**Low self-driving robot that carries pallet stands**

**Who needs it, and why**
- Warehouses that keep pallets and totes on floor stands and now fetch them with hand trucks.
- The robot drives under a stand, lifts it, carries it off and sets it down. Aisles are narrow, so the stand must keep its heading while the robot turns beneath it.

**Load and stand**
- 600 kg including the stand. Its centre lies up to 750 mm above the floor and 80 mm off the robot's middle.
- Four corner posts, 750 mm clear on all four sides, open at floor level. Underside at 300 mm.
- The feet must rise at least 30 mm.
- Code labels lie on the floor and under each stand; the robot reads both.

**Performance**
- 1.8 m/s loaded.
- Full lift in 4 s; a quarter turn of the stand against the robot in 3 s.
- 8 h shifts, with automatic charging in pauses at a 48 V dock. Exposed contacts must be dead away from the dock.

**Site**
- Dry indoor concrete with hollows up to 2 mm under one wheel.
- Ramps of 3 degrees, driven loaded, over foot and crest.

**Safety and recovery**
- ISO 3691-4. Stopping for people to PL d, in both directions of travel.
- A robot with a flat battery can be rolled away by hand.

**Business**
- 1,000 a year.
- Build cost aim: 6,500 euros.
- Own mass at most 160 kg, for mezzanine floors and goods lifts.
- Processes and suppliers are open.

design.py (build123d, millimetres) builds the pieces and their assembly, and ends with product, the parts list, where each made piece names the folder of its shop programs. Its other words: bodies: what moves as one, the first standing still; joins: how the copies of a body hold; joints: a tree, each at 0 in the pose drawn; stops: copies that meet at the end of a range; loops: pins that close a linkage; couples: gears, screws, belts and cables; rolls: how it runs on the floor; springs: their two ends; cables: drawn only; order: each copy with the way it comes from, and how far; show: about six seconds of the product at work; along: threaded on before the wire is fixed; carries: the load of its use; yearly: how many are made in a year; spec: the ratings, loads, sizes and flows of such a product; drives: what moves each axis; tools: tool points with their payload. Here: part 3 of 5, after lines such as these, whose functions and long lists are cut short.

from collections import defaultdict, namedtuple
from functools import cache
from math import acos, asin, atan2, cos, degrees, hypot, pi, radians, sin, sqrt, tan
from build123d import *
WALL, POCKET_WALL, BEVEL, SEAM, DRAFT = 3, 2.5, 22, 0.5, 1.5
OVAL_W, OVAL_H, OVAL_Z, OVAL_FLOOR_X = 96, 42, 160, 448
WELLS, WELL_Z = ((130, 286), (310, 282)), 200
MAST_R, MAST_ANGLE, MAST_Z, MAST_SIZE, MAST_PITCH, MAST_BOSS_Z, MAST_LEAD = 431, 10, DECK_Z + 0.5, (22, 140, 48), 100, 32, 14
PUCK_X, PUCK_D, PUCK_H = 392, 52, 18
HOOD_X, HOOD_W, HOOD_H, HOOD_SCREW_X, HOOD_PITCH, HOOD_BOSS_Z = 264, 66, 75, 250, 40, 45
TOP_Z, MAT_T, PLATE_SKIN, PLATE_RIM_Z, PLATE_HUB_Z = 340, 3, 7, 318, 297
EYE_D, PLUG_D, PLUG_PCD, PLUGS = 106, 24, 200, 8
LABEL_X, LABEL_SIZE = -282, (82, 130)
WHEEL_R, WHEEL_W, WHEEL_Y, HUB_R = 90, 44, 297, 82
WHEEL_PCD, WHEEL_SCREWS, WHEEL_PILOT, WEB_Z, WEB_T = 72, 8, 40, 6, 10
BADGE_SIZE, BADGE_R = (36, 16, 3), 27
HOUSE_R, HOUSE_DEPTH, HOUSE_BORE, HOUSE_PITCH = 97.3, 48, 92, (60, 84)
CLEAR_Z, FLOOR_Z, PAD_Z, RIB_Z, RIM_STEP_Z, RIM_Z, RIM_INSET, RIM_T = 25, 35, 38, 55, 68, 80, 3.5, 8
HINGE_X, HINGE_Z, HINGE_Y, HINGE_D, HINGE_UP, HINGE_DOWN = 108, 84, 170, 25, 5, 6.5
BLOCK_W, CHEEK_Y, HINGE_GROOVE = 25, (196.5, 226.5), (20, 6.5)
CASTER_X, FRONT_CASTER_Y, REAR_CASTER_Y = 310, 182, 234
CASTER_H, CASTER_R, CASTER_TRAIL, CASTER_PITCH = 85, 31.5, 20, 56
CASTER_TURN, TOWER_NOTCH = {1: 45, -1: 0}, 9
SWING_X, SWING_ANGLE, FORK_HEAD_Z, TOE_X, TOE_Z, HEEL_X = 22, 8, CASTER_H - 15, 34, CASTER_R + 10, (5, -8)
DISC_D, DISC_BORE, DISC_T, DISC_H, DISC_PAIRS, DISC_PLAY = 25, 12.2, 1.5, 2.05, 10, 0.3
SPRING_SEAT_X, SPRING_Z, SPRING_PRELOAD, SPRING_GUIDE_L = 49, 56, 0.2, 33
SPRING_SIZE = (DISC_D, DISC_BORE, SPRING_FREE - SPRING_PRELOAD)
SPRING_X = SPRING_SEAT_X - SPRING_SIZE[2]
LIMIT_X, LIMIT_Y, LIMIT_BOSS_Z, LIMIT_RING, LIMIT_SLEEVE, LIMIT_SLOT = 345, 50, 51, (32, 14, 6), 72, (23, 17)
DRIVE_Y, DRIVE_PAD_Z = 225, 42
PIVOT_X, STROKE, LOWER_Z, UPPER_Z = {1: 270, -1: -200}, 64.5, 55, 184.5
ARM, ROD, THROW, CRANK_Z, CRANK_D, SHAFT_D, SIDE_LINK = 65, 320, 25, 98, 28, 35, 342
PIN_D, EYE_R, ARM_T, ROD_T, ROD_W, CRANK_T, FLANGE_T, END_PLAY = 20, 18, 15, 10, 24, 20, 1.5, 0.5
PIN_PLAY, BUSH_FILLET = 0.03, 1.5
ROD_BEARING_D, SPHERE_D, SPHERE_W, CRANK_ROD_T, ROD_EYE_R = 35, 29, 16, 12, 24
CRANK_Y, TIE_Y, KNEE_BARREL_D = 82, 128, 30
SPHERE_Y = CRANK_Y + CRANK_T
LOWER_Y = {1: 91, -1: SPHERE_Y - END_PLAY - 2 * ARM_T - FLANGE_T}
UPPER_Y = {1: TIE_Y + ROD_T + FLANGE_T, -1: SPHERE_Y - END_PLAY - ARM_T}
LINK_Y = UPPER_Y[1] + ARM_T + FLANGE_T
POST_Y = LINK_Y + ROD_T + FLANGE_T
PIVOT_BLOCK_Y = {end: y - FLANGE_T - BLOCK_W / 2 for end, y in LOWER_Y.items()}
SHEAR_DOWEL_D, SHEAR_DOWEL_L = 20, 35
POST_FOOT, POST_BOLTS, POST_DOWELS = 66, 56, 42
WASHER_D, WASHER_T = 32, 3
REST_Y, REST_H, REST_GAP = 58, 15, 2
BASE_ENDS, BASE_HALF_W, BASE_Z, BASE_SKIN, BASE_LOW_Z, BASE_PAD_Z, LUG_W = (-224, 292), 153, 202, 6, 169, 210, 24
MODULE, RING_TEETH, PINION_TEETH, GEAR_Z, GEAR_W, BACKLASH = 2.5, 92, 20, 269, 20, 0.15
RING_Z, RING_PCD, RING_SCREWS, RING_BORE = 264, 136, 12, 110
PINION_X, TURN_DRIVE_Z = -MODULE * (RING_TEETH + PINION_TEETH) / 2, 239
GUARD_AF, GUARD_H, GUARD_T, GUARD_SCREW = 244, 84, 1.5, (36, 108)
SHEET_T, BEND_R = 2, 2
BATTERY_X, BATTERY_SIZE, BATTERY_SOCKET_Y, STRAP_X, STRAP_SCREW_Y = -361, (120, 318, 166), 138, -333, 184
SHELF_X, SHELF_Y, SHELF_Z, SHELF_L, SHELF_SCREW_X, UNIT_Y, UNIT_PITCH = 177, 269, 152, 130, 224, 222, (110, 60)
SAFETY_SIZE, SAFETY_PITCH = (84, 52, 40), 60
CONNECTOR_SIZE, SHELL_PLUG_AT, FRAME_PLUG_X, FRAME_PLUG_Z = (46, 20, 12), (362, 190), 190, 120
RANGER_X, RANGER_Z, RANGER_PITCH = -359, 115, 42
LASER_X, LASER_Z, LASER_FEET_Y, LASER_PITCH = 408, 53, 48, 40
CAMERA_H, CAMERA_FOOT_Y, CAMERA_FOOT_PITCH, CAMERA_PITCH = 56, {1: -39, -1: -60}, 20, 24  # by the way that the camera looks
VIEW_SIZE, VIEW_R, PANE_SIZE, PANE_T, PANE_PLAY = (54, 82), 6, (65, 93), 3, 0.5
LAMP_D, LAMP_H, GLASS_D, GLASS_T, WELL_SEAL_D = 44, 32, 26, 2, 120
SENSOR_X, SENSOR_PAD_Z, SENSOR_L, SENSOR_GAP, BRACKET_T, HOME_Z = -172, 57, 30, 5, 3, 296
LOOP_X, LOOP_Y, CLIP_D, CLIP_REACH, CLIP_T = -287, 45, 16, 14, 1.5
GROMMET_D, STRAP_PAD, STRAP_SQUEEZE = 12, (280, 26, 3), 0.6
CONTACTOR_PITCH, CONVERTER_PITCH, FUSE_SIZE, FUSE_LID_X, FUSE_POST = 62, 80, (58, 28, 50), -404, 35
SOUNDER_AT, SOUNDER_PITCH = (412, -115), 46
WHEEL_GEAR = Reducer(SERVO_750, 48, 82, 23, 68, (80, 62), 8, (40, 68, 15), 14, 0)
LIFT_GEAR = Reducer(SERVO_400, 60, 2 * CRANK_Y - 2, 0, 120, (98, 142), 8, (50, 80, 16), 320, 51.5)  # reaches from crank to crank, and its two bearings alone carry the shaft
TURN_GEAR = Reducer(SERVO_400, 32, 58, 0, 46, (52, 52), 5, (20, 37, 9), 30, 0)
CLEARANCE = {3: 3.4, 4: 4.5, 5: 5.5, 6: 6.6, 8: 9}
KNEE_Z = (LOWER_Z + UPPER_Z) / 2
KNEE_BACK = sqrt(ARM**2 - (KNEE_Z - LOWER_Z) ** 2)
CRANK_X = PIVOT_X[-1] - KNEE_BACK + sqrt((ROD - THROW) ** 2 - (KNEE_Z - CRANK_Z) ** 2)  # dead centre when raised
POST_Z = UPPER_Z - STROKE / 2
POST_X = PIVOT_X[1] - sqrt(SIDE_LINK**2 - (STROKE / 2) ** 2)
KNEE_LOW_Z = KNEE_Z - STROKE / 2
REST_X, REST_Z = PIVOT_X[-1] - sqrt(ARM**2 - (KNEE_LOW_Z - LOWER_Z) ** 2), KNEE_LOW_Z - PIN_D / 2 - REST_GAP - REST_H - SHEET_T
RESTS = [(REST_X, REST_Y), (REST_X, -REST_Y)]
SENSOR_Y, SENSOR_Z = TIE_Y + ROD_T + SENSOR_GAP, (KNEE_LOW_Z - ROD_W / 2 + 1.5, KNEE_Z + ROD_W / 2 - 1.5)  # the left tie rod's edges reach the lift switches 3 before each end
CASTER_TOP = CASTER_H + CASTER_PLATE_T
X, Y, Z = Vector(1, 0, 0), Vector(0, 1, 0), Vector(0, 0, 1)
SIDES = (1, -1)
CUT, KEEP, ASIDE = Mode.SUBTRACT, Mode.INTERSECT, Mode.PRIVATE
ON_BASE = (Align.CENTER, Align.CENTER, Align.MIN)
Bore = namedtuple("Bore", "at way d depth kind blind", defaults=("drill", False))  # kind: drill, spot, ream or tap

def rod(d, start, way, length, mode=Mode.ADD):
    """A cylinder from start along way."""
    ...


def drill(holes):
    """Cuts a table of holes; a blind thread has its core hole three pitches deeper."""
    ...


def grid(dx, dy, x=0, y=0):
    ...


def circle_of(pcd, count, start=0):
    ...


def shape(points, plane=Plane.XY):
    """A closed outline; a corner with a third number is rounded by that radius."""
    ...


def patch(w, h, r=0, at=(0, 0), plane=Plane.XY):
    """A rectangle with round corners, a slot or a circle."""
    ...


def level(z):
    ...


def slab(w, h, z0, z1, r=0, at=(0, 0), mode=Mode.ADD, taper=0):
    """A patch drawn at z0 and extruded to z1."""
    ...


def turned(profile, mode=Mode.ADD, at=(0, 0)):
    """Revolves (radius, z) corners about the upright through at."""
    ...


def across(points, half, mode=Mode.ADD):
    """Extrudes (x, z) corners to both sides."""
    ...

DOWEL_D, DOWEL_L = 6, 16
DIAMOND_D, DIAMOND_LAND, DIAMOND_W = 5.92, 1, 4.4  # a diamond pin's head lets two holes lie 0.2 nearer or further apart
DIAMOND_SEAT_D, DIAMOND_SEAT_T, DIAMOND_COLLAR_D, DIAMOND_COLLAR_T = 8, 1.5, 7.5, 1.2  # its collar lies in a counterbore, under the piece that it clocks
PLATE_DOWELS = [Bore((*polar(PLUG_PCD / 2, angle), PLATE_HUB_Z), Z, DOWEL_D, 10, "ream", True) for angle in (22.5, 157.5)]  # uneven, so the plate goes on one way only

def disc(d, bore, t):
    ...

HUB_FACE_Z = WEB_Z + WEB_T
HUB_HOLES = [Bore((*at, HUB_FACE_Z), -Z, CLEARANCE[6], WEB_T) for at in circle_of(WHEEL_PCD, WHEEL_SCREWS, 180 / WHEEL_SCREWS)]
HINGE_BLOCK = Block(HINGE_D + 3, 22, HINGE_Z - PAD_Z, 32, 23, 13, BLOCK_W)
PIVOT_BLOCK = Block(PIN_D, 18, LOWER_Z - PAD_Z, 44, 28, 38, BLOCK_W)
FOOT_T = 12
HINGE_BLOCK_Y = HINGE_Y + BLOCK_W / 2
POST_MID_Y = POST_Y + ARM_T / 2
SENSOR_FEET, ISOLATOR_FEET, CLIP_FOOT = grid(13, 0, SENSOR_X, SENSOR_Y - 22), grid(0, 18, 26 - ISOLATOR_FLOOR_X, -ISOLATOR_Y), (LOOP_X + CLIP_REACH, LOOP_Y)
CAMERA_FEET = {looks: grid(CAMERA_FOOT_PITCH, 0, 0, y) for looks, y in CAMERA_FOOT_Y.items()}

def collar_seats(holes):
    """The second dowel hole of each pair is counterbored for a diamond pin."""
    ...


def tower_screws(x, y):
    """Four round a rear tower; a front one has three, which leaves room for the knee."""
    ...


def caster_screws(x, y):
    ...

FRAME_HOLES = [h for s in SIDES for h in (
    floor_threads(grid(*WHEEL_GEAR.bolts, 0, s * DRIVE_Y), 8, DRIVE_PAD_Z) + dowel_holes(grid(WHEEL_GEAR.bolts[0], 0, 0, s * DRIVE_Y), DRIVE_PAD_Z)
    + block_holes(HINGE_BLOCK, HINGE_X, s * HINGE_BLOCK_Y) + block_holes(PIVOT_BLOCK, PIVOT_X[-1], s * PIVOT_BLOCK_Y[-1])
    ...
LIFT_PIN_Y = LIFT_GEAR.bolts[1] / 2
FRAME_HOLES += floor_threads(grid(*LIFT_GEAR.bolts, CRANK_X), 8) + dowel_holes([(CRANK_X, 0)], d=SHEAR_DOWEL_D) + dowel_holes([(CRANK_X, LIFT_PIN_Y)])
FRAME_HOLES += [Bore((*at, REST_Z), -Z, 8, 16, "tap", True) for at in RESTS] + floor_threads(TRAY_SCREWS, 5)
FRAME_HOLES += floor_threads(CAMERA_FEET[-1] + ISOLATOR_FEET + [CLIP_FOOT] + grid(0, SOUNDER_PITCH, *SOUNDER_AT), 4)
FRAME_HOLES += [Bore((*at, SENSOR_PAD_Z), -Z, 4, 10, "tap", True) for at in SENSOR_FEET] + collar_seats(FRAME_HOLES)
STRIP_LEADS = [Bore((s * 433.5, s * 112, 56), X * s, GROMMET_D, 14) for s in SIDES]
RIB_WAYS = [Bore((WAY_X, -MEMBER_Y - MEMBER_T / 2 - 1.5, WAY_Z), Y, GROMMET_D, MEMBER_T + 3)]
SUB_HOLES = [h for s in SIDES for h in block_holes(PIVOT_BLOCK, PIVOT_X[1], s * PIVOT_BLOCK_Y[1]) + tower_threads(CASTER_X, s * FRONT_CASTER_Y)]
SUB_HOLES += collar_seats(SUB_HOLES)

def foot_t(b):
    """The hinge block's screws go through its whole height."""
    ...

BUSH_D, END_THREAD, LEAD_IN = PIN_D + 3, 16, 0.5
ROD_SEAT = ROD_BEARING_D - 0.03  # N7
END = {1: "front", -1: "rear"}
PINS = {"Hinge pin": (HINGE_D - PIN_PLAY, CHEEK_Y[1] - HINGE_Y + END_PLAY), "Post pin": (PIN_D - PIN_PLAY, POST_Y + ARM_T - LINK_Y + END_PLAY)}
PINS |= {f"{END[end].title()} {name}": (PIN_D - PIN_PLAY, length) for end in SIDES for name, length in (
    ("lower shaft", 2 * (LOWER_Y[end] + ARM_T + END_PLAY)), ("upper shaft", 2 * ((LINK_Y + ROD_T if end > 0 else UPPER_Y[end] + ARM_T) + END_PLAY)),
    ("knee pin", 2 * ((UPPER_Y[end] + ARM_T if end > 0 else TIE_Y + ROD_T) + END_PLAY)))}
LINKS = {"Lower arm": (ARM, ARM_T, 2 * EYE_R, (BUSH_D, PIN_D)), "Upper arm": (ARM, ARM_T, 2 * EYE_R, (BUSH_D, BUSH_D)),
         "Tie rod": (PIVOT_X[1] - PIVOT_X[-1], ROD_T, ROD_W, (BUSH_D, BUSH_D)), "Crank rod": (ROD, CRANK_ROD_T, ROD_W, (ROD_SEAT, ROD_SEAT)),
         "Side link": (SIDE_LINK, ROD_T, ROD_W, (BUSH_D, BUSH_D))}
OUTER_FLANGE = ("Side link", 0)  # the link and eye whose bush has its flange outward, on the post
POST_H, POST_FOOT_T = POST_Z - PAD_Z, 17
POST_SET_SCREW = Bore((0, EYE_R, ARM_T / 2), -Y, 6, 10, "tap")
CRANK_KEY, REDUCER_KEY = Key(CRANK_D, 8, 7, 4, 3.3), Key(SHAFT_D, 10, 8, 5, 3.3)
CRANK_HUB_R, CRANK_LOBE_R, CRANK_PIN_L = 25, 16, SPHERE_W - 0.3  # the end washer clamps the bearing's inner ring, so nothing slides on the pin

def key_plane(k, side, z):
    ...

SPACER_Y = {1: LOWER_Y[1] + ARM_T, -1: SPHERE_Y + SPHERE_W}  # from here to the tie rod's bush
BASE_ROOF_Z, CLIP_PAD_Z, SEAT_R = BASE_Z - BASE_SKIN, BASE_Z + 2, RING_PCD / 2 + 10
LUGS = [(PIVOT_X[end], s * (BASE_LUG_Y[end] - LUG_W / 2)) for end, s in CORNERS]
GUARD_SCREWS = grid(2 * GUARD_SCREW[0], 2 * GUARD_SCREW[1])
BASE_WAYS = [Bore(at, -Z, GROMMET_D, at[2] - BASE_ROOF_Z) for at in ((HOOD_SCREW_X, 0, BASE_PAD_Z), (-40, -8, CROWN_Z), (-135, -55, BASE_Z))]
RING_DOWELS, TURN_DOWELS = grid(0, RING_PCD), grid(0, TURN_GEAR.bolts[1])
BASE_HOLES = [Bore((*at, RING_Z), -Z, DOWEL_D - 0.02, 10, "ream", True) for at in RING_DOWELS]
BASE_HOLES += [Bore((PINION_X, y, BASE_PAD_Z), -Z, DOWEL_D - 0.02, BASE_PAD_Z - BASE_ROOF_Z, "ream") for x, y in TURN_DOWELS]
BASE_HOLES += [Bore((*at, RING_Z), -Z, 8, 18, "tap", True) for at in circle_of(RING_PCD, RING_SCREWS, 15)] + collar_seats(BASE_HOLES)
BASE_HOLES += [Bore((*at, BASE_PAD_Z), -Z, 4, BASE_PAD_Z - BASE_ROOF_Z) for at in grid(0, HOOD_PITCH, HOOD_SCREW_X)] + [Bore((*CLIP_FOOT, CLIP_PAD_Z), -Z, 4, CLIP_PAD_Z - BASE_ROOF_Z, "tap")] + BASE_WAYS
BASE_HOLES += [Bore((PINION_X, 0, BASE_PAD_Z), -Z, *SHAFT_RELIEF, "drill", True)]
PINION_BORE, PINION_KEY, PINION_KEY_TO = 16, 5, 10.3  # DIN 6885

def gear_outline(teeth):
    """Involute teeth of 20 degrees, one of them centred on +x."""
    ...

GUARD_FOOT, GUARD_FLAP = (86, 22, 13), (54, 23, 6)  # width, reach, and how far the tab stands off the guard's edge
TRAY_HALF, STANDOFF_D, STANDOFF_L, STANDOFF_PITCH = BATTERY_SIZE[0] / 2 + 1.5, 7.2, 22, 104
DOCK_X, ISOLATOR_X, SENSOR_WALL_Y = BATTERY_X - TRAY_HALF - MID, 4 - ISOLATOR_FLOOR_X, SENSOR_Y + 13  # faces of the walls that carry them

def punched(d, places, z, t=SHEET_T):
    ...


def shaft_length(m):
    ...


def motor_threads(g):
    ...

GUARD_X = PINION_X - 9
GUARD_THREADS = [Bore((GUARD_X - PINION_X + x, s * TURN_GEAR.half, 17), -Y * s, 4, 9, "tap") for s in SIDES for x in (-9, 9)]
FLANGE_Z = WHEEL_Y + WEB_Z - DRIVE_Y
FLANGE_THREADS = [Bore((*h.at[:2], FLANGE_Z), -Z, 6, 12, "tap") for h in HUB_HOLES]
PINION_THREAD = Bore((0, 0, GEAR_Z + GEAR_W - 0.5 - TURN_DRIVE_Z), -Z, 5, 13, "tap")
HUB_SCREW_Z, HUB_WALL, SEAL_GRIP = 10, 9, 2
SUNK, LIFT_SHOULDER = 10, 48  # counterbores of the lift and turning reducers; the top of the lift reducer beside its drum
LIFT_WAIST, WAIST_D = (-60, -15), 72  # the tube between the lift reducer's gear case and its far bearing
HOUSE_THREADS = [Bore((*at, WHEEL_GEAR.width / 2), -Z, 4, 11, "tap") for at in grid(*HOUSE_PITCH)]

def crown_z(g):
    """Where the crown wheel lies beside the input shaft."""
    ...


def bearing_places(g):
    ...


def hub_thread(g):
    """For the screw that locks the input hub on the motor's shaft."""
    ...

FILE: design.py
@cache
def reducer_case(g):
    """Right-angle reducer: the output along z, the motor on -x."""
    m, (bore, outside, wide), mouth = g.servo, g.bearing, Vector(-g.face, 0, g.offset)
    with BuildPart() as p:
        Box(2 * g.half, 2 * g.half, g.width)
        fillet(p.edges().filter_by(Axis.Z if g is TURN_GEAR else Axis.Y), 4)
        if g is LIFT_GEAR:
            split(bisect_by=Plane((0, -LIFT_SHOULDER, 0), z_dir=Y))
            slab(2 * g.half, 2 * g.half, *LIFT_WAIST, at=(0, -FOOT_T), mode=CUT)
            rod(WAIST_D, (0, 0, -g.width / 2), Z, g.width)
            rod(2 * g.half - 4, (0, 0, LIFT_WAIST[1] + 2), Z, g.offset - LIFT_WAIST[1])
        extrude(patch(m.flange, m.flange, 5, (0, g.offset), Plane.YZ.offset(-g.face)), 14)
        rod(m.flange - 4, mouth + X, X, g.face - g.half)
        if g.nose:
            rod(outside + 12, (0, 0, 0), Z, g.width / 2 + g.nose)
            rod(bore + 15, (0, 0, g.width / 2 + g.nose), -Z, 7, CUT)  # seat of the oil seal
            drill(HOUSE_THREADS)
        drill([Bore(mouth, X, m.pilot, 3.5), Bore(mouth, X, m.shaft + 8.1, g.face), Bore((0, 0, -g.width / 2), Z, bore + 1, g.width + g.nose),
               Bore((0, 0, crown_z(g) - 0.5), Z, 2 * g.half - 30, 6.5)] + [Bore((0, 0, z), Z, outside, wide) for z in bearing_places(g)] + motor_threads(g))
        drill([Bore(mouth, X, m.shaft + 2 * HUB_WALL + 1, HUB_SCREW_Z + 6.5), Bore(mouth + (HUB_SCREW_Z, -m.flange / 2, 0), Y, 7, m.flange)])  # room for the hub and its key
        if g is TURN_GEAR:
            drill([Bore((*at, g.width / 2), -Z, d, deep) for at in grid(*g.bolts) for d, deep in ((CLEARANCE[5], g.width), (9.5, SUNK))] + GUARD_THREADS)
            drill([Bore((*at, -g.width / 2), Z, DOWEL_D, 10) for at in TURN_DOWELS])
        else:
            drill([Bore((x, -g.half, z), Y, CLEARANCE[8], 2 * g.half) for x, z in grid(*g.bolts)])
        if g is WHEEL_GEAR:
            drill([Bore((x, y, 0), (0, -y, 0), DOWEL_D, 10) for x, y in grid(g.bolts[0], 2 * g.half)])
        if g is LIFT_GEAR:
            drill([Bore((x, -LIFT_SHOULDER, z), Y, 14, SUNK) for x, z in grid(*g.bolts)])
            drill([Bore((0, g.half, 0), -Y, SHEAR_DOWEL_D, CLEAR_Z + SHEAR_DOWEL_L - PAD_Z + 2), Bore((0, g.half, LIFT_PIN_Y), -Y, DOWEL_D, 10)])
    return p.part


@cache
def reducer_input(g):
    m = g.servo
    with BuildPart() as p:
        rod(m.shaft + 8, (4 - g.face, 0, 0), X, g.face - 4.5 - g.bearing[0] / 2)
        rod(m.shaft + 2 * HUB_WALL, (4 - g.face, 0, 0), X, HUB_SCREW_Z + 2)
        drill([Bore((-g.face, 0, 0), X, m.shaft, shaft_length(m) + 1), hub_thread(g)])
        extrude(patch(5, 4.6, 0, (0, -m.shaft / 2), Plane.YZ.offset(-g.face)), shaft_length(m), mode=CUT)  # keyway
    return p.part


@cache
def reducer_output(g):
    with BuildPart() as p:
        rod(g.bearing[0] - 0.05, (0, 0, -g.width / 2), Z, g.width + g.nose + (2 if g.nose else 0))
        rod(2 * g.half - 32, (0, 0, crown_z(g)), Z, 5.5)  # crown wheel
        if g is WHEEL_GEAR:
            rod(WHEEL_PCD + 18, (0, 0, FLANGE_Z), -Z, 12)
            rod(WHEEL_PILOT - 0.04, (0, 0, FLANGE_Z), Z, 3)
            drill(FLANGE_THREADS)
        elif g is LIFT_GEAR:
            Cylinder(g.bearing[0] / 2 - 2, 2 * CRANK_Y)  # the cranks shut it in
            Cylinder(SHAFT_D / 2, 2 * CRANK_Y, mode=CUT)
            Box(REDUCER_KEY.w, SHAFT_D + 2 * REDUCER_KEY.way, 2 * CRANK_Y, mode=CUT)
        else:
            rod(g.bearing[0] - 0.05, (0, 0, 0), Z, GEAR_Z - TURN_DRIVE_Z)
            rod(PINION_BORE - 0.04, (0, 0, 0), Z, PINION_THREAD.at[2])
            slab(4, PINION_KEY - 0.06, GEAR_Z - TURN_DRIVE_Z + 2, PINION_THREAD.at[2] - 1, at=(PINION_BORE / 2, 0))  # key
            drill([PINION_THREAD])
    return p.part


def reducer_bearing(g):
    bore, outside, wide = g.bearing
    return disc(outside, bore, wide)


RACE_R, RACE_Z, RING_SEAT_Z, RACE_TOP_Z = 83, GEAR_Z + 12, RING_Z + 16, RING_Z + 28
RING_THREADS = [Bore((*at, PLATE_HUB_Z), -Z, 8, 20, "tap") for at in circle_of(PLUG_PCD, PLUGS)]
GEAR_DOWELS = [Bore(Vector(h.at).rotate(Axis.Z, 90), -Z, DOWEL_D - 0.02, 10, "ream") for h in PLATE_DOWELS]


@cache
def slewing_inner():
    with BuildPart() as p:
        turned([(RING_BORE / 2, RING_Z), (RACE_R, RING_Z), (RACE_R, RACE_Z - 6), (RACE_R + 6, RACE_Z), (RACE_R, RACE_Z + 6), (RACE_R, RACE_TOP_Z), (RING_BORE / 2, RACE_TOP_Z)])
        drill([Bore((*at, z), Z, d, 30) for at in circle_of(RING_PCD, RING_SCREWS, 15) for d, z in ((CLEARANCE[8], RING_Z), (14.5, RING_SEAT_Z))])
        drill([Bore((*at, RING_Z), Z, DOWEL_D, 10) for at in RING_DOWELS])
    return p.part


@cache
def slewing_gear():
    r = RACE_R + 0.1
    with BuildPart() as p:
        extrude(level(GEAR_Z) * gear_outline(RING_TEETH), GEAR_W, dir=Z)
        rod(PLUG_PCD + 20, (0, 0, GEAR_Z), Z, PLATE_HUB_Z - GEAR_Z)
        turned([(0, RING_Z), (r, RING_Z), (r, RACE_Z - 6), (r + 6, RACE_Z), (r, RACE_Z + 6), (r, PLATE_HUB_Z), (0, PLATE_HUB_Z)], CUT)
        drill(RING_THREADS + GEAR_DOWELS + collar_seats(GEAR_DOWELS))
    return p.part


CASTER_THREADS = [Bore((*at, CASTER_H), -Z, 8, 10, "tap") for at in grid(CASTER_PITCH, CASTER_PITCH)]


def king_pin(gap):
    return [(0, CASTER_H - 11), (12 + gap, CASTER_H - 11), (12 + gap, CASTER_H - 6 - gap), (20 + gap, CASTER_H - 6 - gap), (20 + gap, CASTER_H - 1 + 10 * gap), (0, CASTER_H - 1 + 10 * gap)]


@cache
def caster_flange():
    with BuildPart() as p:
        slab(72, 72, CASTER_H - 10, CASTER_H, 8)
        turned(king_pin(0.1), CUT)
        drill(CASTER_THREADS)
    return p.part


@cache
def caster_fork():
    """The swivel head, with a pocket ahead of the wheels for the arm, and a bore that guides the spring."""
    head, seat_x, pocket = FORK_HEAD_Z, SPRING_SEAT_X, DISC_D + 1.4
    with BuildPart() as p:
        across([(13, CASTER_H - 10.5), (seat_x + 5, CASTER_H - 10.5), (seat_x + 5, CASTER_R + 8, 6), (SWING_X + 8, CASTER_R - 9, 6), (13, CASTER_R - 9, 6)], 18)
        slab(2 * seat_x, pocket, 0, head, mode=CUT)
        slab(SPRING_GUIDE_L, pocket, TOE_Z, head, at=(seat_x - SPRING_GUIDE_L / 2, 0))
        rod(DISC_D + DISC_PLAY, (seat_x, 0, SPRING_Z), -X, SPRING_GUIDE_L, CUT)
        rod(60, (0, 0, head), Z, 4.9)
        turned(king_pin(0))
        rod(12.1, (SWING_X, -18, CASTER_R), Y, 36, CUT)
    return p.part


@cache
def caster_arm():
    """A bell crank: the axle behind its pivot, the spring's seat above. Its toe holds the preload, and its heel meets the fork's head at full swing."""
    swing = radians(SWING_ANGLE)
    heel = [(x, CASTER_R + (FORK_HEAD_Z - CASTER_R) / cos(swing) - (SWING_X - x) * tan(swing)) for x in HEEL_X]
    with BuildPart() as p:
        across([(SWING_X, CASTER_R - 8), (TOE_X, CASTER_R), (TOE_X, TOE_Z), (SWING_X, TOE_Z), (SPRING_X, CASTER_R + 7, 2), (SPRING_X, SPRING_Z + 9), *heel,
                (-CASTER_TRAIL - 12, CASTER_R + 8, 10), (-CASTER_TRAIL - 12, CASTER_R - 12, 10)], 5)
        rod(SPRING_SIZE[0] - 4, (SPRING_X, 0, SPRING_Z), -X, 4)
        for d, half in ((18, SPRING_SIZE[0] / 2 + 0.6), (12, 18)):
            rod(d, (SWING_X, -half, CASTER_R), Y, 2 * half)
        rod(12.1, (-CASTER_TRAIL, -5, CASTER_R), Y, 10, CUT)
    return p.part


@cache
def caster_wheels():
    half = [(0, 25), (20, 25), (22, 27), (CASTER_R, 27, 3), (CASTER_R, 5.2, 3), (6, 5.2)]
    with BuildPart() as p:
        turned(half + [(c[0], -c[1], *c[2:]) for c in half[::-1]])
    return p.part


# ======== Bought electrics unless they stand in a cover
EAR_T, UNIT_L, UNIT_H = 3, 96, 42
LASER_THREADS = [Bore((*at, 0), Z, 4, 9, "tap") for at in grid(LASER_PITCH, LASER_PITCH)]
CAMERA_THREADS = [Bore((*at, 0), -Z, 3, 8, "tap") for at in grid(CAMERA_PITCH, CAMERA_PITCH)]


def ears(pitch, width):
    slab(pitch[0] + 14 if pitch[0] else width, pitch[1] + 14 if pitch[1] else width, 0, EAR_T, 5)
    drill(punched(CLEARANCE[4], grid(*pitch), 0, EAR_T))


def fins(length, width, top, count):
    with Locations((0, 0, top)), GridLocations(0, width / count, 1, count):
        Box(length, width / count / 2, 8, mode=CUT)


@cache
def shelf_unit(count):
    """A finned case with two rows of three sockets at each end."""
    with BuildPart() as p:
        ears(UNIT_PITCH, 0)
        slab(UNIT_L, 74, 0, UNIT_H, 3)
        fins(UNIT_L - 12, 66, UNIT_H, count)
        with Locations((0, 0, 20), (0, 0, 34)), GridLocations(UNIT_L, 18, 2, 3):
            Box(12, 13, 10)
    return p.part


@cache
def battery():
    length, width, height = BATTERY_SIZE
    with BuildPart() as p:
        Box(length, width, height, align=ON_BASE)
        fillet(p.edges(), 5)
        slab(length - 30, width - 60, 0, 4, 6, mode=CUT)
        for y in (-70, 70):  # hand grips
            slab(26, 90, height - 16, height, 8, (-22, y), CUT)
        with Locations(*[(length / 2, s * BATTERY_SOCKET_Y, height - 16) for s in SIDES]):  # sockets: charging and signals left, power right
            Box(32, 30, 20)
    return p.part


@cache
def contactor():
    with BuildPart() as p:
        ears((CONTACTOR_PITCH, 0), 30)
        rod(44, (0, 0, 0), Z, 50)
        for y in (-10, 10):
            rod(8, (0, y, 50), Z, 12)
    return p.part


@cache
def converter():
    with BuildPart() as p:
        ears((CONVERTER_PITCH, 0), 38)
        slab(CONVERTER_PITCH - 14, 38, 0, 50, 2)
        fins(CONVERTER_PITCH, 30, 50, 5)
    return p.part


@cache
def fuse_box():
    """Its lid faces rearward; the blade fuses pull out that way."""
    (length, width, height), lid = FUSE_SIZE, FUSE_LID_X - RANGER_X
    with BuildPart() as p:
        ears((0, RANGER_PITCH), 14)
        extrude(patch(width, height, 3, (0, height / 2), Plane.YZ.offset(lid)), length)
        extrude(patch(12, 3, 1, (0, 8), Plane.YZ.offset(lid)), -3)  # the lid's grip
    return p.part


@cache
def sounder():
    with BuildPart() as p:
        ears((0, SOUNDER_PITCH), 14)
        rod(32, (0, 0, 0), Z, 20)
        rod(8, (0, 0, 20), -Z, 5, CUT)
    return p.part


@cache
def laser_scanner():
    with BuildPart() as p:
        slab(60, 60, 0, 48, 8)
        turned([(0, 48), (28, 48), (24, 80), (25, 80), (25, 86, 2), (0, 86)])
        rod(14, (0, -30, 18), -Y, 8)
        drill(LASER_THREADS)
    return p.part


@cache
def code_camera():
    with BuildPart() as p:
        slab(38, 38, -35, 0, 2)
        turned([(0, 0), (11, 0), (11, 24), (9, 24), (8, 21), (0, 22)])
        drill(CAMERA_THREADS)
    return p.part


LAMP_SEAT_Z = LAMP_H - 4
SAFETY_THREADS = [Bore((*at, 0), -Z, 4, 11, "tap") for at in grid(SAFETY_PITCH, 0)]


@cache
def ring_lamp():
    """Stands round the camera's lens; its glass shuts the lens in."""
    with BuildPart() as p:
        turned([(11.5, 0), (LAMP_D / 2, 0), (LAMP_D / 2, LAMP_H, 1), (GLASS_D / 2, LAMP_H), (GLASS_D / 2, LAMP_H - GLASS_T), (11.5, LAMP_H - GLASS_T)])
        drill([Bore((*at, z), Z, d, LAMP_H) for at in grid(CAMERA_PITCH, CAMERA_PITCH) for d, z in ((CLEARANCE[3], 0), (6, LAMP_SEAT_Z))])
    return p.part


@cache
def safety_controller():
    """Hangs under a shelf, with two rows of three sockets at each end."""
    length, width, height = SAFETY_SIZE
    with BuildPart() as p:
        slab(length, width, -height, 0, 3)
        with Locations((0, 0, -16), (0, 0, -30)), GridLocations(length, 16, 2, 3):
            Box(12, 12, 10)
        drill(SAFETY_THREADS)
    return p.part


@cache
def shell_connector():
    """Plug and socket, mated; the leads leave at both ends."""
    length, width, height = CONNECTOR_SIZE
    with BuildPart() as p:
        slab(length, width - 3, 1, height - 1, 2)
        slab(length / 2 + 6, width, 0, height, 2)
    return p.part


@cache
def cable_clip():
    with BuildPart() as p:
        rod(CLIP_D, (0, -5, CLIP_D / 2), Y, 10)
        slab(CLIP_REACH + 5, 10, 0, CLIP_T, at=(CLIP_REACH / 2 + 2.5, 0))
        rod(CLIP_D - 2 * CLIP_T - 0.2, (0, -5, CLIP_D / 2), Y, 10, CUT)
        drill(punched(CLEARANCE[4], [(CLIP_REACH, 0)], 0, CLIP_T))
    return p.part


@cache
def ring_terminal():
    with BuildPart() as p:
        slab(12, 18, 0, 1, 6, (0, 3))
        rod(6, (0, 10, 3), Y, 9)
        rod(6.4, (0, 0, 0), Z, 1, CUT)
    return p.part


@cache
def range_sensor():
    with BuildPart() as p:
        ears((0, 42), 18)
        slab(18, 30, 0, RANGER_Z - CASTER_TOP + 7, 2)
        drill([Bore((-9, y, RANGER_Z - CASTER_TOP), X, 9, 1) for y in (-6, 6)])
    return p.part


@cache
def panel_part(d, length, *head):
    """A threaded barrel behind the panel's face, and the (radius, z) corners of its head."""
    with BuildPart() as p:
        turned([(0, -length), (d / 2, -length), (d / 2, 0), *head])
    return p.part


def stop_button():
    return panel_part(22, 36, (15, 0), (15, 6), (10, 7), (10, 13), (18, 14), (18, 23, 5), (0, 26))


def push_button():
    return panel_part(12, 24, (8.5, 0), (8, 3), (6.5, 3), (6.5, 5, 1), (0, 5))


def service_socket():
    return panel_part(22, 24, (14, 0), (14, 4, 1.5), (0, 4))


def puck_antenna():
    return panel_part(12, 12, (PUCK_D / 2 - 3, 0), (PUCK_D / 2, PUCK_H, 3), (0, PUCK_H))


@cache
def isolator():
    with BuildPart() as p:
        add(panel_part(22, 36, (19, 0), (18, 6), (0, 6)))
        slab(8, 34, 6, 18, 3)
    return p.part


@cache
def proximity_switch():
    """Sensing face at z = 0."""
    with BuildPart() as p:
        turned([(0, -SENSOR_L), (6, -SENSOR_L), (6, -5), (5.2, -5), (5.2, 0), (0, 0)])
    return p.part


@cache
def grommet():
    with BuildPart() as p:
        turned([(4.2, -14), (GROMMET_D / 2 + 0.2, -14), (GROMMET_D / 2 + 0.2, 0), (7.5, 0), (7.5, 1.5), (4.2, 1.5)])
    return p.part


@cache
def display():
    with BuildPart() as p:
        slab(OVAL_W - 2, OVAL_H - 2, 0, 3, OVAL_H / 2 - 1)
        rod(14, (0, 0, 0), -Z, 10)
    return p.part


def camera_pane():
    with BuildPart() as p:
        slab(*PANE_SIZE, 0, PANE_T, VIEW_R)
    return p.part


def panel_antenna():
    with BuildPart() as p:
        slab(MAST_SIZE[1] - 12, MAST_SIZE[2] - 5, 0, 2, 2)
    return p.part


def rating_plate():
    """Lies in the top mat's window, below the mat's face."""
    with BuildPart() as p:
        slab(LABEL_SIZE[0] - 2, LABEL_SIZE[1] - 2, 0, 0.5, 2)
    return p.part


# ======== Standard parts
LONG_POST, SHORT_POST = WELL_Z - PAD_Z - SHEET_T, WELL_Z - CASTER_TOP
STANDOFF_THREAD, REST_STUD = Bore((0, 0, STANDOFF_L), -Z, 4, 9, "tap"), 14


def hexagon(flats, z=0):
    return shape(circle_of(flats / cos(pi / 6), 6), level(z))


@cache
def cap_screw(d, length):
    head, key = {3: (5.5, 2.5), 4: (7, 3), 5: (8.5, 4), 6: (10, 5), 8: (13, 6)}[d]
    with BuildPart() as p:
        turned([(0, -length), (d / 2, -length), (d / 2, 0), (head / 2, 0), (head / 2, 0.9 * d), (head / 2 - 0.1 * d, d), (0, d)])
        extrude(hexagon(key, d), -0.55 * d, mode=CUT)
    return p.part


@cache
def button_screw(d, length):
    head, high, key = {2.9: (5.5, 2.4, 2), 3.5: (6.6, 2.9, 2.5), 4: (7.6, 2.2, 2.5), 5: (9.5, 2.75, 3), 6: (10.5, 3.3, 4), 8: (14, 4.4, 5)}[d]
    with BuildPart() as p:
        turned([(0, -length), (d / 2, -length), (d / 2, 0), (head / 2, 0), (head / 2 - 0.25 * high, high, 0.9 * high), (0, high)])
        extrude(hexagon(key, high), -0.6 * high, mode=CUT)
    return p.part


@cache
def set_screw(d, length):
    with BuildPart() as p:
        turned([(0, -length), (d / 2 - 0.6, -length), (d / 2, 0.6 - length), (d / 2, 0), (0, 0)])
        extrude(hexagon(d / 2), -3, mode=CUT)
    return p.part


@cache
def dowel(d, length):
    with BuildPart() as p:
        rod(d, (0, 0, 0), Z, length)
        chamfer(p.edges().filter_by(GeomType.CIRCLE), d / 10)
    return p.part


@cache
def diamond_pin():
    """A round shank, a collar, and a head that is relieved along x and bears on two lands."""
    r, head, collar, low = DOWEL_D / 2, DIAMOND_D / 2, DIAMOND_COLLAR_D / 2, DOWEL_L / 2 - DIAMOND_SEAT_T
    high = low + DIAMOND_COLLAR_T
    with BuildPart() as p:
        turned([(0, 0), (r - 0.6, 0), (r, 0.6), (r, low), (collar, low), (collar, high), (head, high), (head, DOWEL_L - 1.5), (head - 0.6, DOWEL_L), (0, DOWEL_L)])
        for s in SIDES:
            flank = [(DIAMOND_LAND / 2, head), (DOWEL_D, head), (DOWEL_D, -head), (DIAMOND_LAND / 2, -head), (DIAMOND_W / 2, 0)]
            extrude(shape([(s * x, y) for x, y in flank], level(high)), DOWEL_L, mode=CUT)
    return p.part


@cache
def nut(d, flats, high):
    with BuildPart() as p:
        extrude(hexagon(flats), high)
        rod(d, (0, 0, 0), Z, high, CUT)
    return p.part


@cache
def clinch_nut():
    with BuildPart() as p:
        turned([(2, -0.9), (2.7, -0.9), (2.7, 0), (3.95, 0), (3.95, 2), (2, 2)])
    return p.part


@cache
def spacer(d, flats, length):
    """Hexagon spacer with a stud below and a thread above."""
    with BuildPart() as p:
        extrude(hexagon(flats), length)
        rod(d, (0, 0, 0), -Z, 2 * d)
        rod(d, (0, 0, length), -Z, min(12, length - 1), CUT)
    return p.part


@cache
def standoff():
    """Self-clinching: the sheet lies under z = 0, with the head behind it."""
    r = STANDOFF_D / 2
    with BuildPart() as p:
        turned([(0, -SHEET_T - 0.3), (r + 0.6, -SHEET_T - 0.3), (r + 0.6, -SHEET_T), (r, -SHEET_T), (r, STANDOFF_L), (0, STANDOFF_L)])
        drill([STANDOFF_THREAD])
    return p.part


@cache
def rest_foot():
    with BuildPart() as p:
        extrude(hexagon(13), REST_H)
        rod(8, (0, 0, 0), -Z, REST_STUD)
    return p.part


@cache
def bush(d, length):
    """Flanged, PTFE-lined, to ISO 3547; oversize for an H7 bore. The flange lies on z = 0."""
    bore, outside, flange = d / 2 + 0.025, d / 2 + 1.525, FLANGE_T - 0.15
    with BuildPart() as p:
        turned([(bore, -length), (outside, -length), (outside, 0, BUSH_FILLET), (d / 2 + 5, 0), (d / 2 + 5, flange), (bore, flange)])
    return p.part


@cache
def rod_bearing_outer():
    with BuildPart() as p:
        Cylinder(ROD_BEARING_D / 2, CRANK_ROD_T)
        Sphere(SPHERE_D / 2 + 0.03, mode=CUT)
    return p.part


@cache
def rod_bearing_inner():
    with BuildPart() as p:
        Sphere(SPHERE_D / 2)
        Cylinder(SPHERE_D, SPHERE_W, mode=KEEP)
        Cylinder(PIN_D / 2, SPHERE_D, mode=CUT)
    return p.part


@cache
def key(k, length, r):
    with BuildPart() as p:
        slab(length, k.w, 0, k.h, r)
    return p.part


# ======== Putting it together. Each function places copies and gives the steps that fit them.
PLACES, BODIES, JOINS, JOINTS, COUPLES, DRIVES, STOPS, SPRINGS, WHEELS = defaultdict(list), defaultdict(list), [], [], [], [], [], [], []
HERE, ABOUT = Location(), Rot(0, 0, 180)
HAND = {1: "left", -1: "right"}


def seat(origin, z=Z, x=None):
    return Location(Plane(origin, x_dir=x, z_dir=z))


def numbers(v):
    return [round(c, 4) + 0 for c in Vector(v)]


def heading(place, way=Z):
    return (place * Pos(way)).position - place.position


def copy(piece, place=HERE, body="frame", join=None):
    """A further copy of a piece; join is (other copy, kind)."""
    PLACES[piece].append(place)
    name = f"{piece}-{len(PLACES[piece])}"
    BODIES[body].append(name)
    if join:
        JOINS.append([name, *join])
    return name


def put(names, way=Z, travel=400):
    return {"put": [names] if isinstance(names, str) else list(names), "from": numbers(way), "travel": travel}


def down_and_in(steps, jog=0):
    """The last of these steps is lowered beside its place, and then slid in; with a jog, it moves in under an overhang on its way down."""
    *before, last = steps
    way = Vector(last["from"])
    legs = [way * last["travel"], *([Z * 40, way * jog] if jog else []), Z * 400]
    return before + [{"put": last["put"], "path": [numbers(leg) for leg in legs]}]


def first(*names):
    return {"put": list(names)}


def group(name, steps, way=Z, travel=400):
    return [{"group": name, "steps": steps}, put("@" + name, way, travel)]


def fit(piece, points, way=Z, body="frame", on=HERE, travel=30, join=None):
    """One step that fits a copy at each point, from way; both are given in the place on."""
    return put([copy(piece, on * seat(at, way), body, join) for at in points], heading(on, way), travel)


def at_height(places, z):
    return [(*at, z) for at in places]


def hinge(name, on, moves, at, axis=Y, **more):
    JOINTS.append({"name": name, "type": "hinge", "on": on, "moves": moves, "at": numbers(at), "axis": numbers(axis), **more})


def block_place(b, x, y):
    return seat((x, y, PAD_Z + b.height), Y if y > 0 else -Y, -X if y > 0 else X)


def block_screws(b, x, ys, body="frame"):
    return fit("Cap screw M8x80" if b is HINGE_BLOCK else "Cap screw M8x25", [(*at, PAD_Z + foot_t(b)) for y in ys for at in grid(2 * b.bolts, 0, x, y)], Z, body)


def dowels(holes, host, body):
    """Of each pair, a round dowel locates and a diamond pin clocks. A keyed punch presses the pin in with its lands across the line between the two."""
    seats, pins = [h for h in holes if h.kind == "ream"], []
    for a, b in zip(seats[::2], seats[1::2]):
        piece, sunk = ("Dowel", DOWEL_L / 2) if a.d < DOWEL_D else ("Shear dowel", a.depth)
        pins += [(piece, seat(Vector(a.at) - Z * sunk)), ("Diamond pin", seat(Vector(b.at) - Z * DOWEL_L / 2, Z, Vector(b.at) - Vector(a.at)))]
    return put([copy(piece, place, body, (host, "press")) for piece, place in pins], Z, 80)


def grommets(holes, host, body):
    return [fit("Grommet", [h.at], -h.way, body, travel=18, join=(host, "press")) for h in holes]


def clamped_switch(face, sheet, t, way, body):
    """A proximity switch that looks along way, set by a nut on each side of a wall t thick whose front is at sheet."""
    return [fit("Proximity switch", [face], way, body, travel=50), fit("Nut M12", [sheet], way, body), fit("Nut M12", [Vector(sheet) - way * t], -way, body)]


def caster(x, y, body):
    name, place = f"{END[1 if x > 0 else -1]} {HAND[1 if y > 0 else -1]} caster", Pos(x, y)
    axle = Vector(x - CASTER_TRAIL, y, CASTER_R)
    spring = Vector(x + SPRING_X, y, SPRING_Z)
    parts = [copy("Caster flange", place * Rot(0, 0, CASTER_TURN[1 if x > 0 else -1]), body), copy("Caster fork", place, name), copy("Caster wheels", seat(axle, Y), name + " wheels"),
             copy("Caster arm", place, name + " arm"), copy("Caster spring", seat(spring, X), name)]
    hinge(name + " swivel", body, name, (x, y, CASTER_H), Z)
    hinge(name + " swing", name, name + " arm", (x + SWING_X, y, CASTER_R), range=[0, SWING_ANGLE], holds_by="load")
    hinge(name + " roll", name + " arm", name + " wheels", axle)
    STOPS.extend({"joint": name + " swing", "at": at, "between": [parts[3], parts[1]]} for at in (0, SWING_ANGLE))
    SPRINGS.append({"copy": parts[4], "from": [name + " arm", numbers(spring)], "to": [name, numbers(spring + X * SPRING_SIZE[2])]})
    WHEELS.append([name + " roll", parts[2]])
    return [put(parts, -Z, 100), fit("Button screw M8x18", at_height(caster_screws(x, y), CASTER_TOP), Z, body)]

def chassis():
    steps = [first(copy("Main frame")), dowels(FRAME_HOLES, "Main frame-1", "frame"), *grommets(STRIP_LEADS + RIB_WAYS, "Main frame-1", "frame")]
    steps += [put(copy("Camera pane", Pos(0, 0, CLEAR_Z + PANE_PLAY), join=("Main frame-1", "glue")), -Z, 20)]
    sub = [first(copy("Sub frame", body="sub frame")), dowels(SUB_HOLES, "Sub frame-1", "sub frame")]
    hinge("frame hinge", "frame", "sub frame", (HINGE_X, 0, HINGE_Z), range=[-HINGE_UP, HINGE_DOWN], holds_by="load")  # the floor sets it
    for s in SIDES:
        place = block_place(HINGE_BLOCK, HINGE_X, s * HINGE_BLOCK_Y)
        block = copy("Hinge block", place)
        steps += group(f"{HAND[s]} hinge block", [first(block), fit("Hinge bush", [(0, 0, BLOCK_W / 2)], on=place, join=(block, "press"))])
    steps += [block_screws(HINGE_BLOCK, HINGE_X, (HINGE_BLOCK_Y, -HINGE_BLOCK_Y))] + group("sub frame", sub)
    for s in SIDES:  # the end washer is the pin's head, and the set screw in its groove keeps it in
        head = HINGE_Y - END_PLAY
        pinned = [first(copy("Hinge pin", seat((HINGE_X, s * (head + CHEEK_Y[1]) / 2, HINGE_Z), -Y * s), "sub frame"))] + retain((HINGE_X, HINGE_Z), s * head, -Y * s, "sub frame")
        steps += group(f"{HAND[s]} hinge pin", pinned, -Y * s, 65) + [fit("Set screw M6x12", [(HINGE_X, s * sum(CHEEK_Y) / 2, HINGE_Z + HINGE_BLOCK.r)], Z, "sub frame")]
    limits = grid(0, 2 * LIMIT_Y, LIMIT_X)
    steps += [fit("Limit ring", at_height(limits, LIMIT_BOSS_Z), join=("Main frame-1", "glue"))]
    beam = [first(copy("Caster beam", Pos(CASTER_X, 0, CASTER_H), "sub frame"))] + [step for s in SIDES for step in caster(CASTER_X, s * FRONT_CASTER_Y, "sub frame")]
    steps += group("front casters", beam)
    for s in SIDES:
        plate = copy("Caster plate", seat((-CASTER_X, s * REAR_CASTER_Y, CASTER_H), Z, X * s))
        steps += group(f"{HAND[s]} rear caster", [first(plate)] + caster(-CASTER_X, s * REAR_CASTER_Y, "frame"))
        for x, y, body in ((CASTER_X, FRONT_CASTER_Y, "sub frame"), (-CASTER_X, REAR_CASTER_Y, "frame")):
            steps += [fit("Cap screw M8x25", at_height(tower_screws(x, s * y), CASTER_TOP), Z, body)]
    top = LIMIT_BOSS_Z + LIMIT_SLEEVE
    for s, at in zip(SIDES, limits):
        washer = copy("End washer", Pos(*at, top))
        steps += [fit("Limit sleeve", [(*at, LIMIT_BOSS_Z)], travel=80)]
        steps += group(f"{HAND[s]} limiter", [first(washer), put(copy("Limit ring", Pos(*at, top - LIMIT_RING[2]), join=(washer, "glue")), -Z, 20)])
    STOPS.extend({"joint": "frame hinge", "at": at, "between": ["Caster beam-1", ring]} for at, ring in ((HINGE_DOWN, "Limit ring-1"), (-HINGE_UP, "Limit ring-3")))
    return steps + [fit("Cap screw M8x90", at_height(limits, top + WASHER_T), travel=90)]


def camera(z, looks, body):
    place = Pos(0, 0, z) * Rot(0, 0, 90)
    near, far = (CAMERA_H - SHEET_T, CAMERA_H)[::looks]
    lamp = place * seat((0, 0, far), Z * looks, X)
    ring = copy("Ring lamp", lamp, body)
    steps = [first(copy("Camera bracket" if looks > 0 else "Floor camera bracket", place, body)), put(copy("Code camera", place * seat((0, 0, near), Z * looks, X), body), -Z * looks, 70),
             put([ring, copy("Ring lamp glass", lamp * Pos(0, 0, LAMP_H - GLASS_T), body, (ring, "glue"))], Z * looks, 70),
             fit("Cap screw M3x35", at_height(grid(CAMERA_PITCH, CAMERA_PITCH), LAMP_SEAT_Z), Z, body, lamp, 45)]
    return group(f"{body} camera", steps) + [fit("Cap screw M4x10", at_height(CAMERA_FEET[looks], z + SHEET_T), Z, body, travel=80)]


def loop_clip(z, body):
    return [put(copy("Cable clip", Pos(LOOP_X, LOOP_Y, z), body)), fit("Cap screw M4x10", [(*CLIP_FOOT, z + CLIP_T)], Z, body)]


def eared(piece, pitch, x, y, z, screw="Cap screw M4x10"):
    """A bought unit, screwed down by its ears."""
    return [put(copy(piece, Pos(x, y, z))), fit(screw, at_height(grid(*pitch, x, y), z + EAR_T))]


def floor_electrics():
    steps = camera(PAD_Z, -1, "frame") + eared("Sounder", (0, SOUNDER_PITCH), *SOUNDER_AT, PAD_Z)
    return steps + loop_clip(PAD_Z, "frame") + [put(copy("Cable bridge", Pos(REST_X, 0) * Rot(0, 0, 90))), fit("Lift rest", at_height(RESTS, REST_Z + SHEET_T))]


def lift_switches():
    bracket = [first(copy("Switch bracket", Pos(SENSOR_X, 0) * Rot(0, 0, 90)))]
    for z in SENSOR_Z:
        bracket += clamped_switch((SENSOR_X, SENSOR_Y, z), (SENSOR_X, SENSOR_WALL_Y, z), BRACKET_T, -Y, "frame")
    return down_and_in(group("lift switches", bracket, Y, 60)) + [fit("Cap screw M4x10", at_height(SENSOR_FEET, SENSOR_PAD_Z + BRACKET_T))]


def gearmotor(g, kind, place, roll, body, output, joint, spin=0):
    """Reducer and servo. roll: the way that the motor's sockets face, in the reducer's coordinates."""
    rotor, size = f"{joint} rotor", "Wheel" if g is WHEEL_GEAR else "Small"
    motor = place * seat((-g.face, 0, g.offset), X, roll.cross(X))
    unit = [copy(f"{kind} reducer case", place, body), copy(f"{kind} reducer input", motor * seat((-g.face, 0, 0), X, -Z).inverse(), rotor),
            copy(f"{kind} reducer output", place * Rot(0, 0, spin), output)] + [copy(f"{kind} reducer bearing", place * Pos(0, 0, z), body) for z in bearing_places(g)]
    if g.nose:
        unit.append(copy("Wheel reducer seal", place * Pos(0, 0, g.width / 2 + g.nose - 7), body))
    servo = [copy(f"{size} servo stator", motor, body), copy(f"{size} servo rotor", motor, rotor), copy(f"{size} servo brake", motor, body), copy(f"{size} servo encoder", motor, body)]
    hinge(rotor, body, rotor, motor.position, heading(motor))
    COUPLES.append({"follows": rotor, "drive": joint, "ratio": g.ratio, "between": unit[1:3], "unit": True})
    screw = f"Cap screw M{g.servo.screw}x{20 if g is WHEEL_GEAR else 16}"
    return servo[:2], [first(*unit), put(servo, heading(motor, -Z), 50), fit(screw, at_height(circle_of(g.servo.pcd, 4, 45), -8), -Z, body, motor),
                       fit("Set screw M6x8", [(0, g.servo.shaft / 2 + 8, HUB_SCREW_Z)], Y, rotor, motor, 45)]


def bushed(piece, a, b, y, s, body, travel=50):
    """A link from a to b (x, z) in the plane y, with its bushes pressed in; the flanges lie inward but at the post."""
    length, t, width, bores = LINKS[piece]
    place = seat((a[0], s * y, a[1]), Y * s, (b[0] - a[0], 0, b[1] - a[1])) * Pos(0, 0, t) * Rot(180, 0, 0)
    name = copy(piece, place, body)
    steps = [first(name)]
    for k, x in enumerate((0, length)):
        if bores[k] == BUSH_D:
            z, way = (0, -Z) if (piece, k) == OUTER_FLANGE else (t, Z)
            steps += [fit("Arm bush" if t == ARM_T else "Rod bush", [(x, 0, z)], way, body, place, join=(name, "press"))]
        elif bores[k] == ROD_SEAT:
            eye = place * Pos(x, 0, t / 2)
            steps += [put([copy("Rod bearing outer", eye, body, (name, "press")), copy("Rod bearing inner", eye, ("cranks", "rear lower arms")[k])], heading(place), 30)]
    return group(name.lower(), steps, Y * s, travel)


def retain(at, y, way, body, travel=0):
    """End washer and screw on the end of a pin."""
    end = Vector(at[0], y, at[1])
    return [fit("End washer", [end], way, body, travel=travel or 10), fit("Button screw M8x16", [end + way * WASHER_T], way, body, travel=travel or 20)]


def lower_pivot(end):
    return PIVOT_X[end], LOWER_Z


def knee(end):
    return PIVOT_X[end] - KNEE_BACK, KNEE_Z


def upper_pivot(end):
    return PIVOT_X[end], UPPER_Z


def xz(at, y=0):
    return Vector(at[0], y, at[1])


CRANK_WAY = (xz((CRANK_X, CRANK_Z)) - xz(knee(-1))).normalized()
CRANK_PIN = (CRANK_X + THROW * CRANK_WAY.X, CRANK_Z + THROW * CRANK_WAY.Z)
LOWERED = round(CRANK_WAY.get_angle(xz((REST_X - CRANK_X, KNEE_LOW_Z - CRANK_Z))), 1)  # the other dead centre


def lower_arms():
    steps = []
    for end, ground in ((-1, "frame"), (1, "sub frame")):
        at, body, shaft = lower_pivot(end), f"{END[end]} lower arms", f"{END[end].title()} lower shaft"
        hinge(f"{END[end]} lower pivot", ground, body, xz(at))
        part = [first(copy(shaft, seat(xz(at), Y), ground))]
        for s in SIDES:
            place = block_place(PIVOT_BLOCK, at[0], s * PIVOT_BLOCK_Y[end])
            part += [put(copy("Pivot block", place, ground), Y * s, 60), fit("Set screw M6x8", [(0, PIVOT_BLOCK.r, 0)], Y, ground, place)]
            part += bushed("Lower arm", at, knee(end), LOWER_Y[end], s, body, travel=80) + retain(at, s * PINS[shaft][1] / 2, Y * s, ground)
            if s > 0:
                part += [fit(f"{END[end].title()} knee pin", [xz(knee(end))], -Y, body, travel=100)]
        way = (xz(knee(end)) - xz(at)).normalized()
        part += [fit("Set screw M6x8", [xz(knee(end), s * (LOWER_Y[end] + ARM_T / 2)) + way * EYE_R for s in SIDES], way, body)]
        steps += group(body, part) + [block_screws(PIVOT_BLOCK, at[0], [s * PIVOT_BLOCK_Y[end] for s in SIDES], ground)]
    return steps


def lift_drive():
    centre, g = xz((CRANK_X, CRANK_Z)), LIFT_GEAR
    hinge("lift", "frame", "cranks", centre, range=[0, LOWERED], after={"frame hinge": 0})
    hinge("crank pin", "cranks", "crank rods", xz(CRANK_PIN))
    shaft = seat(centre, Y, CRANK_WAY)
    motor, steps = gearmotor(g, "Lift", seat(centre, Y, X), Y, "frame", "cranks", "lift", -degrees(asin(CRANK_WAY.Z)))
    DRIVES.append({"joint": "lift", "by": motor, "rated": 345, "peak": 765, "speed": 56, "brake": True})  # 1.27 N m x 320 x 0.85; the drive limits the current to 2.2 x rated; 3 s a stroke
    keys = [put(copy("Reducer key", shaft * Location(key_plane(REDUCER_KEY, side, 0)), "cranks"), heading(shaft, side), 20) for side in (Y, -Y)]
    steps += group("keyed shaft", [first(copy("Crank shaft", shaft, "cranks")), *keys], -Y, 200)
    steps += [put([copy("Crank key", shaft * Location(key_plane(CRANK_KEY, side, s * (CRANK_Y + CRANK_T / 2))), "cranks") for s in SIDES], heading(shaft, side), 20) for side in (Y, -Y)]
    for s in SIDES:
        place = seat(centre + Y * s * CRANK_Y, Y * s, CRANK_WAY)
        steps += [put(copy("Crank", place, "cranks"), Y * s, 30)]
        steps += [fit("Set screw M6x8", [(0, k * CRANK_HUB_R, CRANK_T / 2)], Y * k, "cranks", place, 15) for k in SIDES]
    bolts = at_height(grid(*g.bolts, CRANK_X), CRANK_Z + LIFT_SHOULDER - SUNK)
    return group("lift drive", steps) + [fit("Cap screw M8x110", bolts, travel=120)]


def turntable():
    base, g = "lifted base", TURN_GEAR
    for end in (-1, 1):
        hinge(f"{END[end]} knee", f"{END[end]} lower arms", f"{END[end]} upper arms", xz(knee(end)))
    hinge("rear upper pivot", "rear upper arms", base, xz(upper_pivot(-1)))
    hinge("turntable", base, "plate", (0, 0, RACE_Z), Z)  # turns all round at every height
    hinge("pinion", base, "pinion", (PINION_X, 0, GEAR_Z), Z)
    COUPLES.append({"follows": "pinion", "drive": "turntable", "ratio": -RING_TEETH / PINION_TEETH, "between": ["Pinion-1", "Slewing ring gear-1"]})
    steps = [first(copy("Lifted base", body=base)), dowels(BASE_HOLES, "Lifted base-1", base), *grommets(BASE_WAYS, "Lifted base-1", base), *loop_clip(CLIP_PAD_Z, base)]
    steps += [fit(f"{END[end].title()} upper shaft", [xz(upper_pivot(end))], Y, base, travel=340) for end in SIDES] + [fit("Set screw M6x8", at_height(LUGS, UPPER_Z - EYE_R), -Z, base)]
    steps += camera(BASE_PAD_Z, 1, base)
    guards = [copy(f"{HAND[s].title()} ring guard", Pos(0, 0, BASE_PAD_Z + (GUARD_H + GUARD_FOOT[2]) / 2) * Rot(90, 0, 0), base) for s in SIDES]
    steps += [put(guards), fit("Cap screw M4x10", at_height(GUARD_SCREWS, BASE_PAD_Z + GUARD_T), Z, base)]
    place, gap = Pos(PINION_X, 0, TURN_DRIVE_Z), 180 / PINION_TEETH
    motor, drive = gearmotor(g, "Turn", place, -Y, base, "pinion", "pinion", gap)
    DRIVES.append({"joint": "turntable", "by": motor, "rated": 150, "peak": 300, "speed": 90, "brake": True})  # 1.27 N m x 138 x 0.86; the drive limits the current to 2 x rated
    drive += [put(copy("Pinion", Pos(PINION_X, 0, GEAR_Z) * Rot(0, 0, gap), "pinion")), fit("Pinion washer", [(PINION_X, 0, GEAR_Z + GEAR_W)], Z, "pinion"),
              fit("Button screw M5x12", [(PINION_X, 0, GEAR_Z + GEAR_W + 1.5)], Z, "pinion")]
    steps += group("turning drive", drive) + [fit("Cap screw M5x60", at_height(grid(*g.bolts), g.width / 2 - SUNK), Z, base, place, 80),
                                              put(copy("Pinion guard", Pos(GUARD_X, 0) * Rot(0, 0, -90), base))]
    steps += [fit("Cap screw M4x10", [Vector(h.at) - h.way * GUARD_T for h in GUARD_THREADS if h.way == -Y * s], Y * s, base, place) for s in SIDES]
    steps += [put([copy("Slewing ring race", body=base), copy("Slewing ring gear", body="plate")]), fit("Cap screw M8x30", at_height(circle_of(RING_PCD, RING_SCREWS, 15), RING_SEAT_Z), Z, base, travel=60)]
    steps += [dowels(GEAR_DOWELS, "Slewing ring gear-1", "plate"), fit("Well seal", [(0, 0, RACE_TOP_Z)], Z, base, join=("Slewing ring race-1", "glue"))]
    place = Pos(HOOD_X, 0, BASE_PAD_Z)
    hood = [first(copy("Switch hood", place, base))] + clamped_switch((HOOD_X, 0, HOME_Z), (HOOD_X, 0, BASE_PAD_Z + HOOD_H), POCKET_WALL, Z, base)
    steps += [fit("Long spacer tube", at_height(grid(0, HOOD_PITCH, HOOD_SCREW_X), BASE_PAD_Z), Z, base)]
    steps += group("home switch", hood) + [fit("Tapping screw 3.5x70", at_height(grid(0, HOOD_PITCH, HOOD_SCREW_X), BASE_ROOF_Z), -Z, base, travel=70)]
    return group(base, steps)


def links():
    """The lifted base lies on an assembly jig between the side members. All cross shafts are in, so each link slides on by itself from the side."""
    base, post, steps = "lifted base", (POST_X, POST_Z), []
    hinge("tie rod pivot", "rear lower arms", "tie rods", xz(knee(-1)))
    hinge("side link pivot", "frame", "side links", xz(post))
    for s in SIDES:
        steps += bushed("Upper arm", knee(-1), upper_pivot(-1), UPPER_Y[-1], s, "rear upper arms")
        steps += down_and_in(bushed("Crank rod", CRANK_PIN, knee(-1), SPHERE_Y + (SPHERE_W - CRANK_ROD_T) / 2, s, "crank rods", travel=42), CRANK_ROD_T)
        washer, screw = retain(CRANK_PIN, s * (SPHERE_Y + SPHERE_W), Y * s, "cranks", 40)
        steps += down_and_in([washer]) + down_and_in([screw], CRANK_ROD_T)
        steps += [fit(piece, [xz(knee(end), s * (SPACER_Y[end] + END_PLAY / 2))], Y * s, f"{END[end]} lower arms", travel=55) for end, piece in ((-1, "Knee spacer"), (1, "Long knee spacer"))]
        steps += bushed("Tie rod", knee(-1), knee(1), TIE_Y, s, "tie rods", travel=30) + bushed("Upper arm", knee(1), upper_pivot(1), UPPER_Y[1], s, "front upper arms", travel=30)
        steps += bushed("Side link", post, upper_pivot(1), LINK_Y, s, "side links", travel=20)
        for end in SIDES:
            for at, piece, body in ((knee(end), "knee pin", f"{END[end]} lower arms"), (upper_pivot(end), "upper shaft", base)):
                steps += retain(at, s * PINS[f"{END[end].title()} {piece}"][1] / 2, Y * s, body)
        place = seat(xz(post, s * (POST_Y + ARM_T)), -Y * s, X * s)
        steps += [put(copy("Link post", place)), fit("Cap screw M8x30", at_height(grid(2 * POST_BOLTS, 0, POST_X, s * POST_MID_Y), PAD_Z + POST_FOOT_T), travel=40),
                  put(copy("Post pin", place * Pos(0, 0, PINS["Post pin"][1] / 2)), Y * s, 30), fit("Set screw M6x8", [POST_SET_SCREW.at], Y, on=place)]
        washer, screw = retain(post, s * (LINK_Y - END_PLAY), -Y * s, "frame")
        steps += [put(washer["put"], -Z, 40), screw]
    return steps


def wheel_drive(s):
    name, g = f"{HAND[s]} wheel", WHEEL_GEAR
    hinge(name, "frame", name, (0, s * WHEEL_Y, WHEEL_R))
    motor, steps = gearmotor(g, "Wheel", seat((0, s * DRIVE_Y, WHEEL_R), Y * s, X), -Y * s, "frame", name, name)
    DRIVES.append({"joint": name, "by": motor, "rated": 31, "peak": 90, "speed": 1285, "brake": True})  # 2.39 N m x 14 x 0.93; 2 m/s
    steps = group(f"{HAND[s]} drive", steps) + [fit("Cap screw M8x110", at_height(grid(*g.bolts, 0, s * DRIVE_Y), WHEEL_R + g.half), travel=120)]
    steps += retain((POST_X, POST_Z), s * (POST_Y + ARM_T), Y * s, "frame")  # overhangs the motor
    place = seat((0, s * (DRIVE_Y + g.width / 2 + HOUSE_DEPTH), WHEEL_R), -Y * s, X * s)
    steps += [put(copy("Wheel housing", place), Y * s, 60), fit("Button screw M4x12", at_height(grid(*HOUSE_PITCH), HOUSE_DEPTH - POCKET_WALL), -Z, on=place)]
    place = seat((0, s * WHEEL_Y, WHEEL_R), Y * s, -Z)
    hub = copy("Wheel hub", place, name)
    tyre = copy("Tyre", place, name, (hub, "overmould"))
    WHEELS.append([name, tyre])
    steps += group(name, [first(hub), {"put": [tyre], "in_place": "poured"}], Y * s, 80)
    return steps + [fit("Button screw M6x20", [h.at for h in HUB_HOLES], Z, name, place),
                    put(copy("Wheel badge", place * Pos(BADGE_R, 0, HUB_FACE_Z), name, (hub, "glue")), Y * s, 30)]
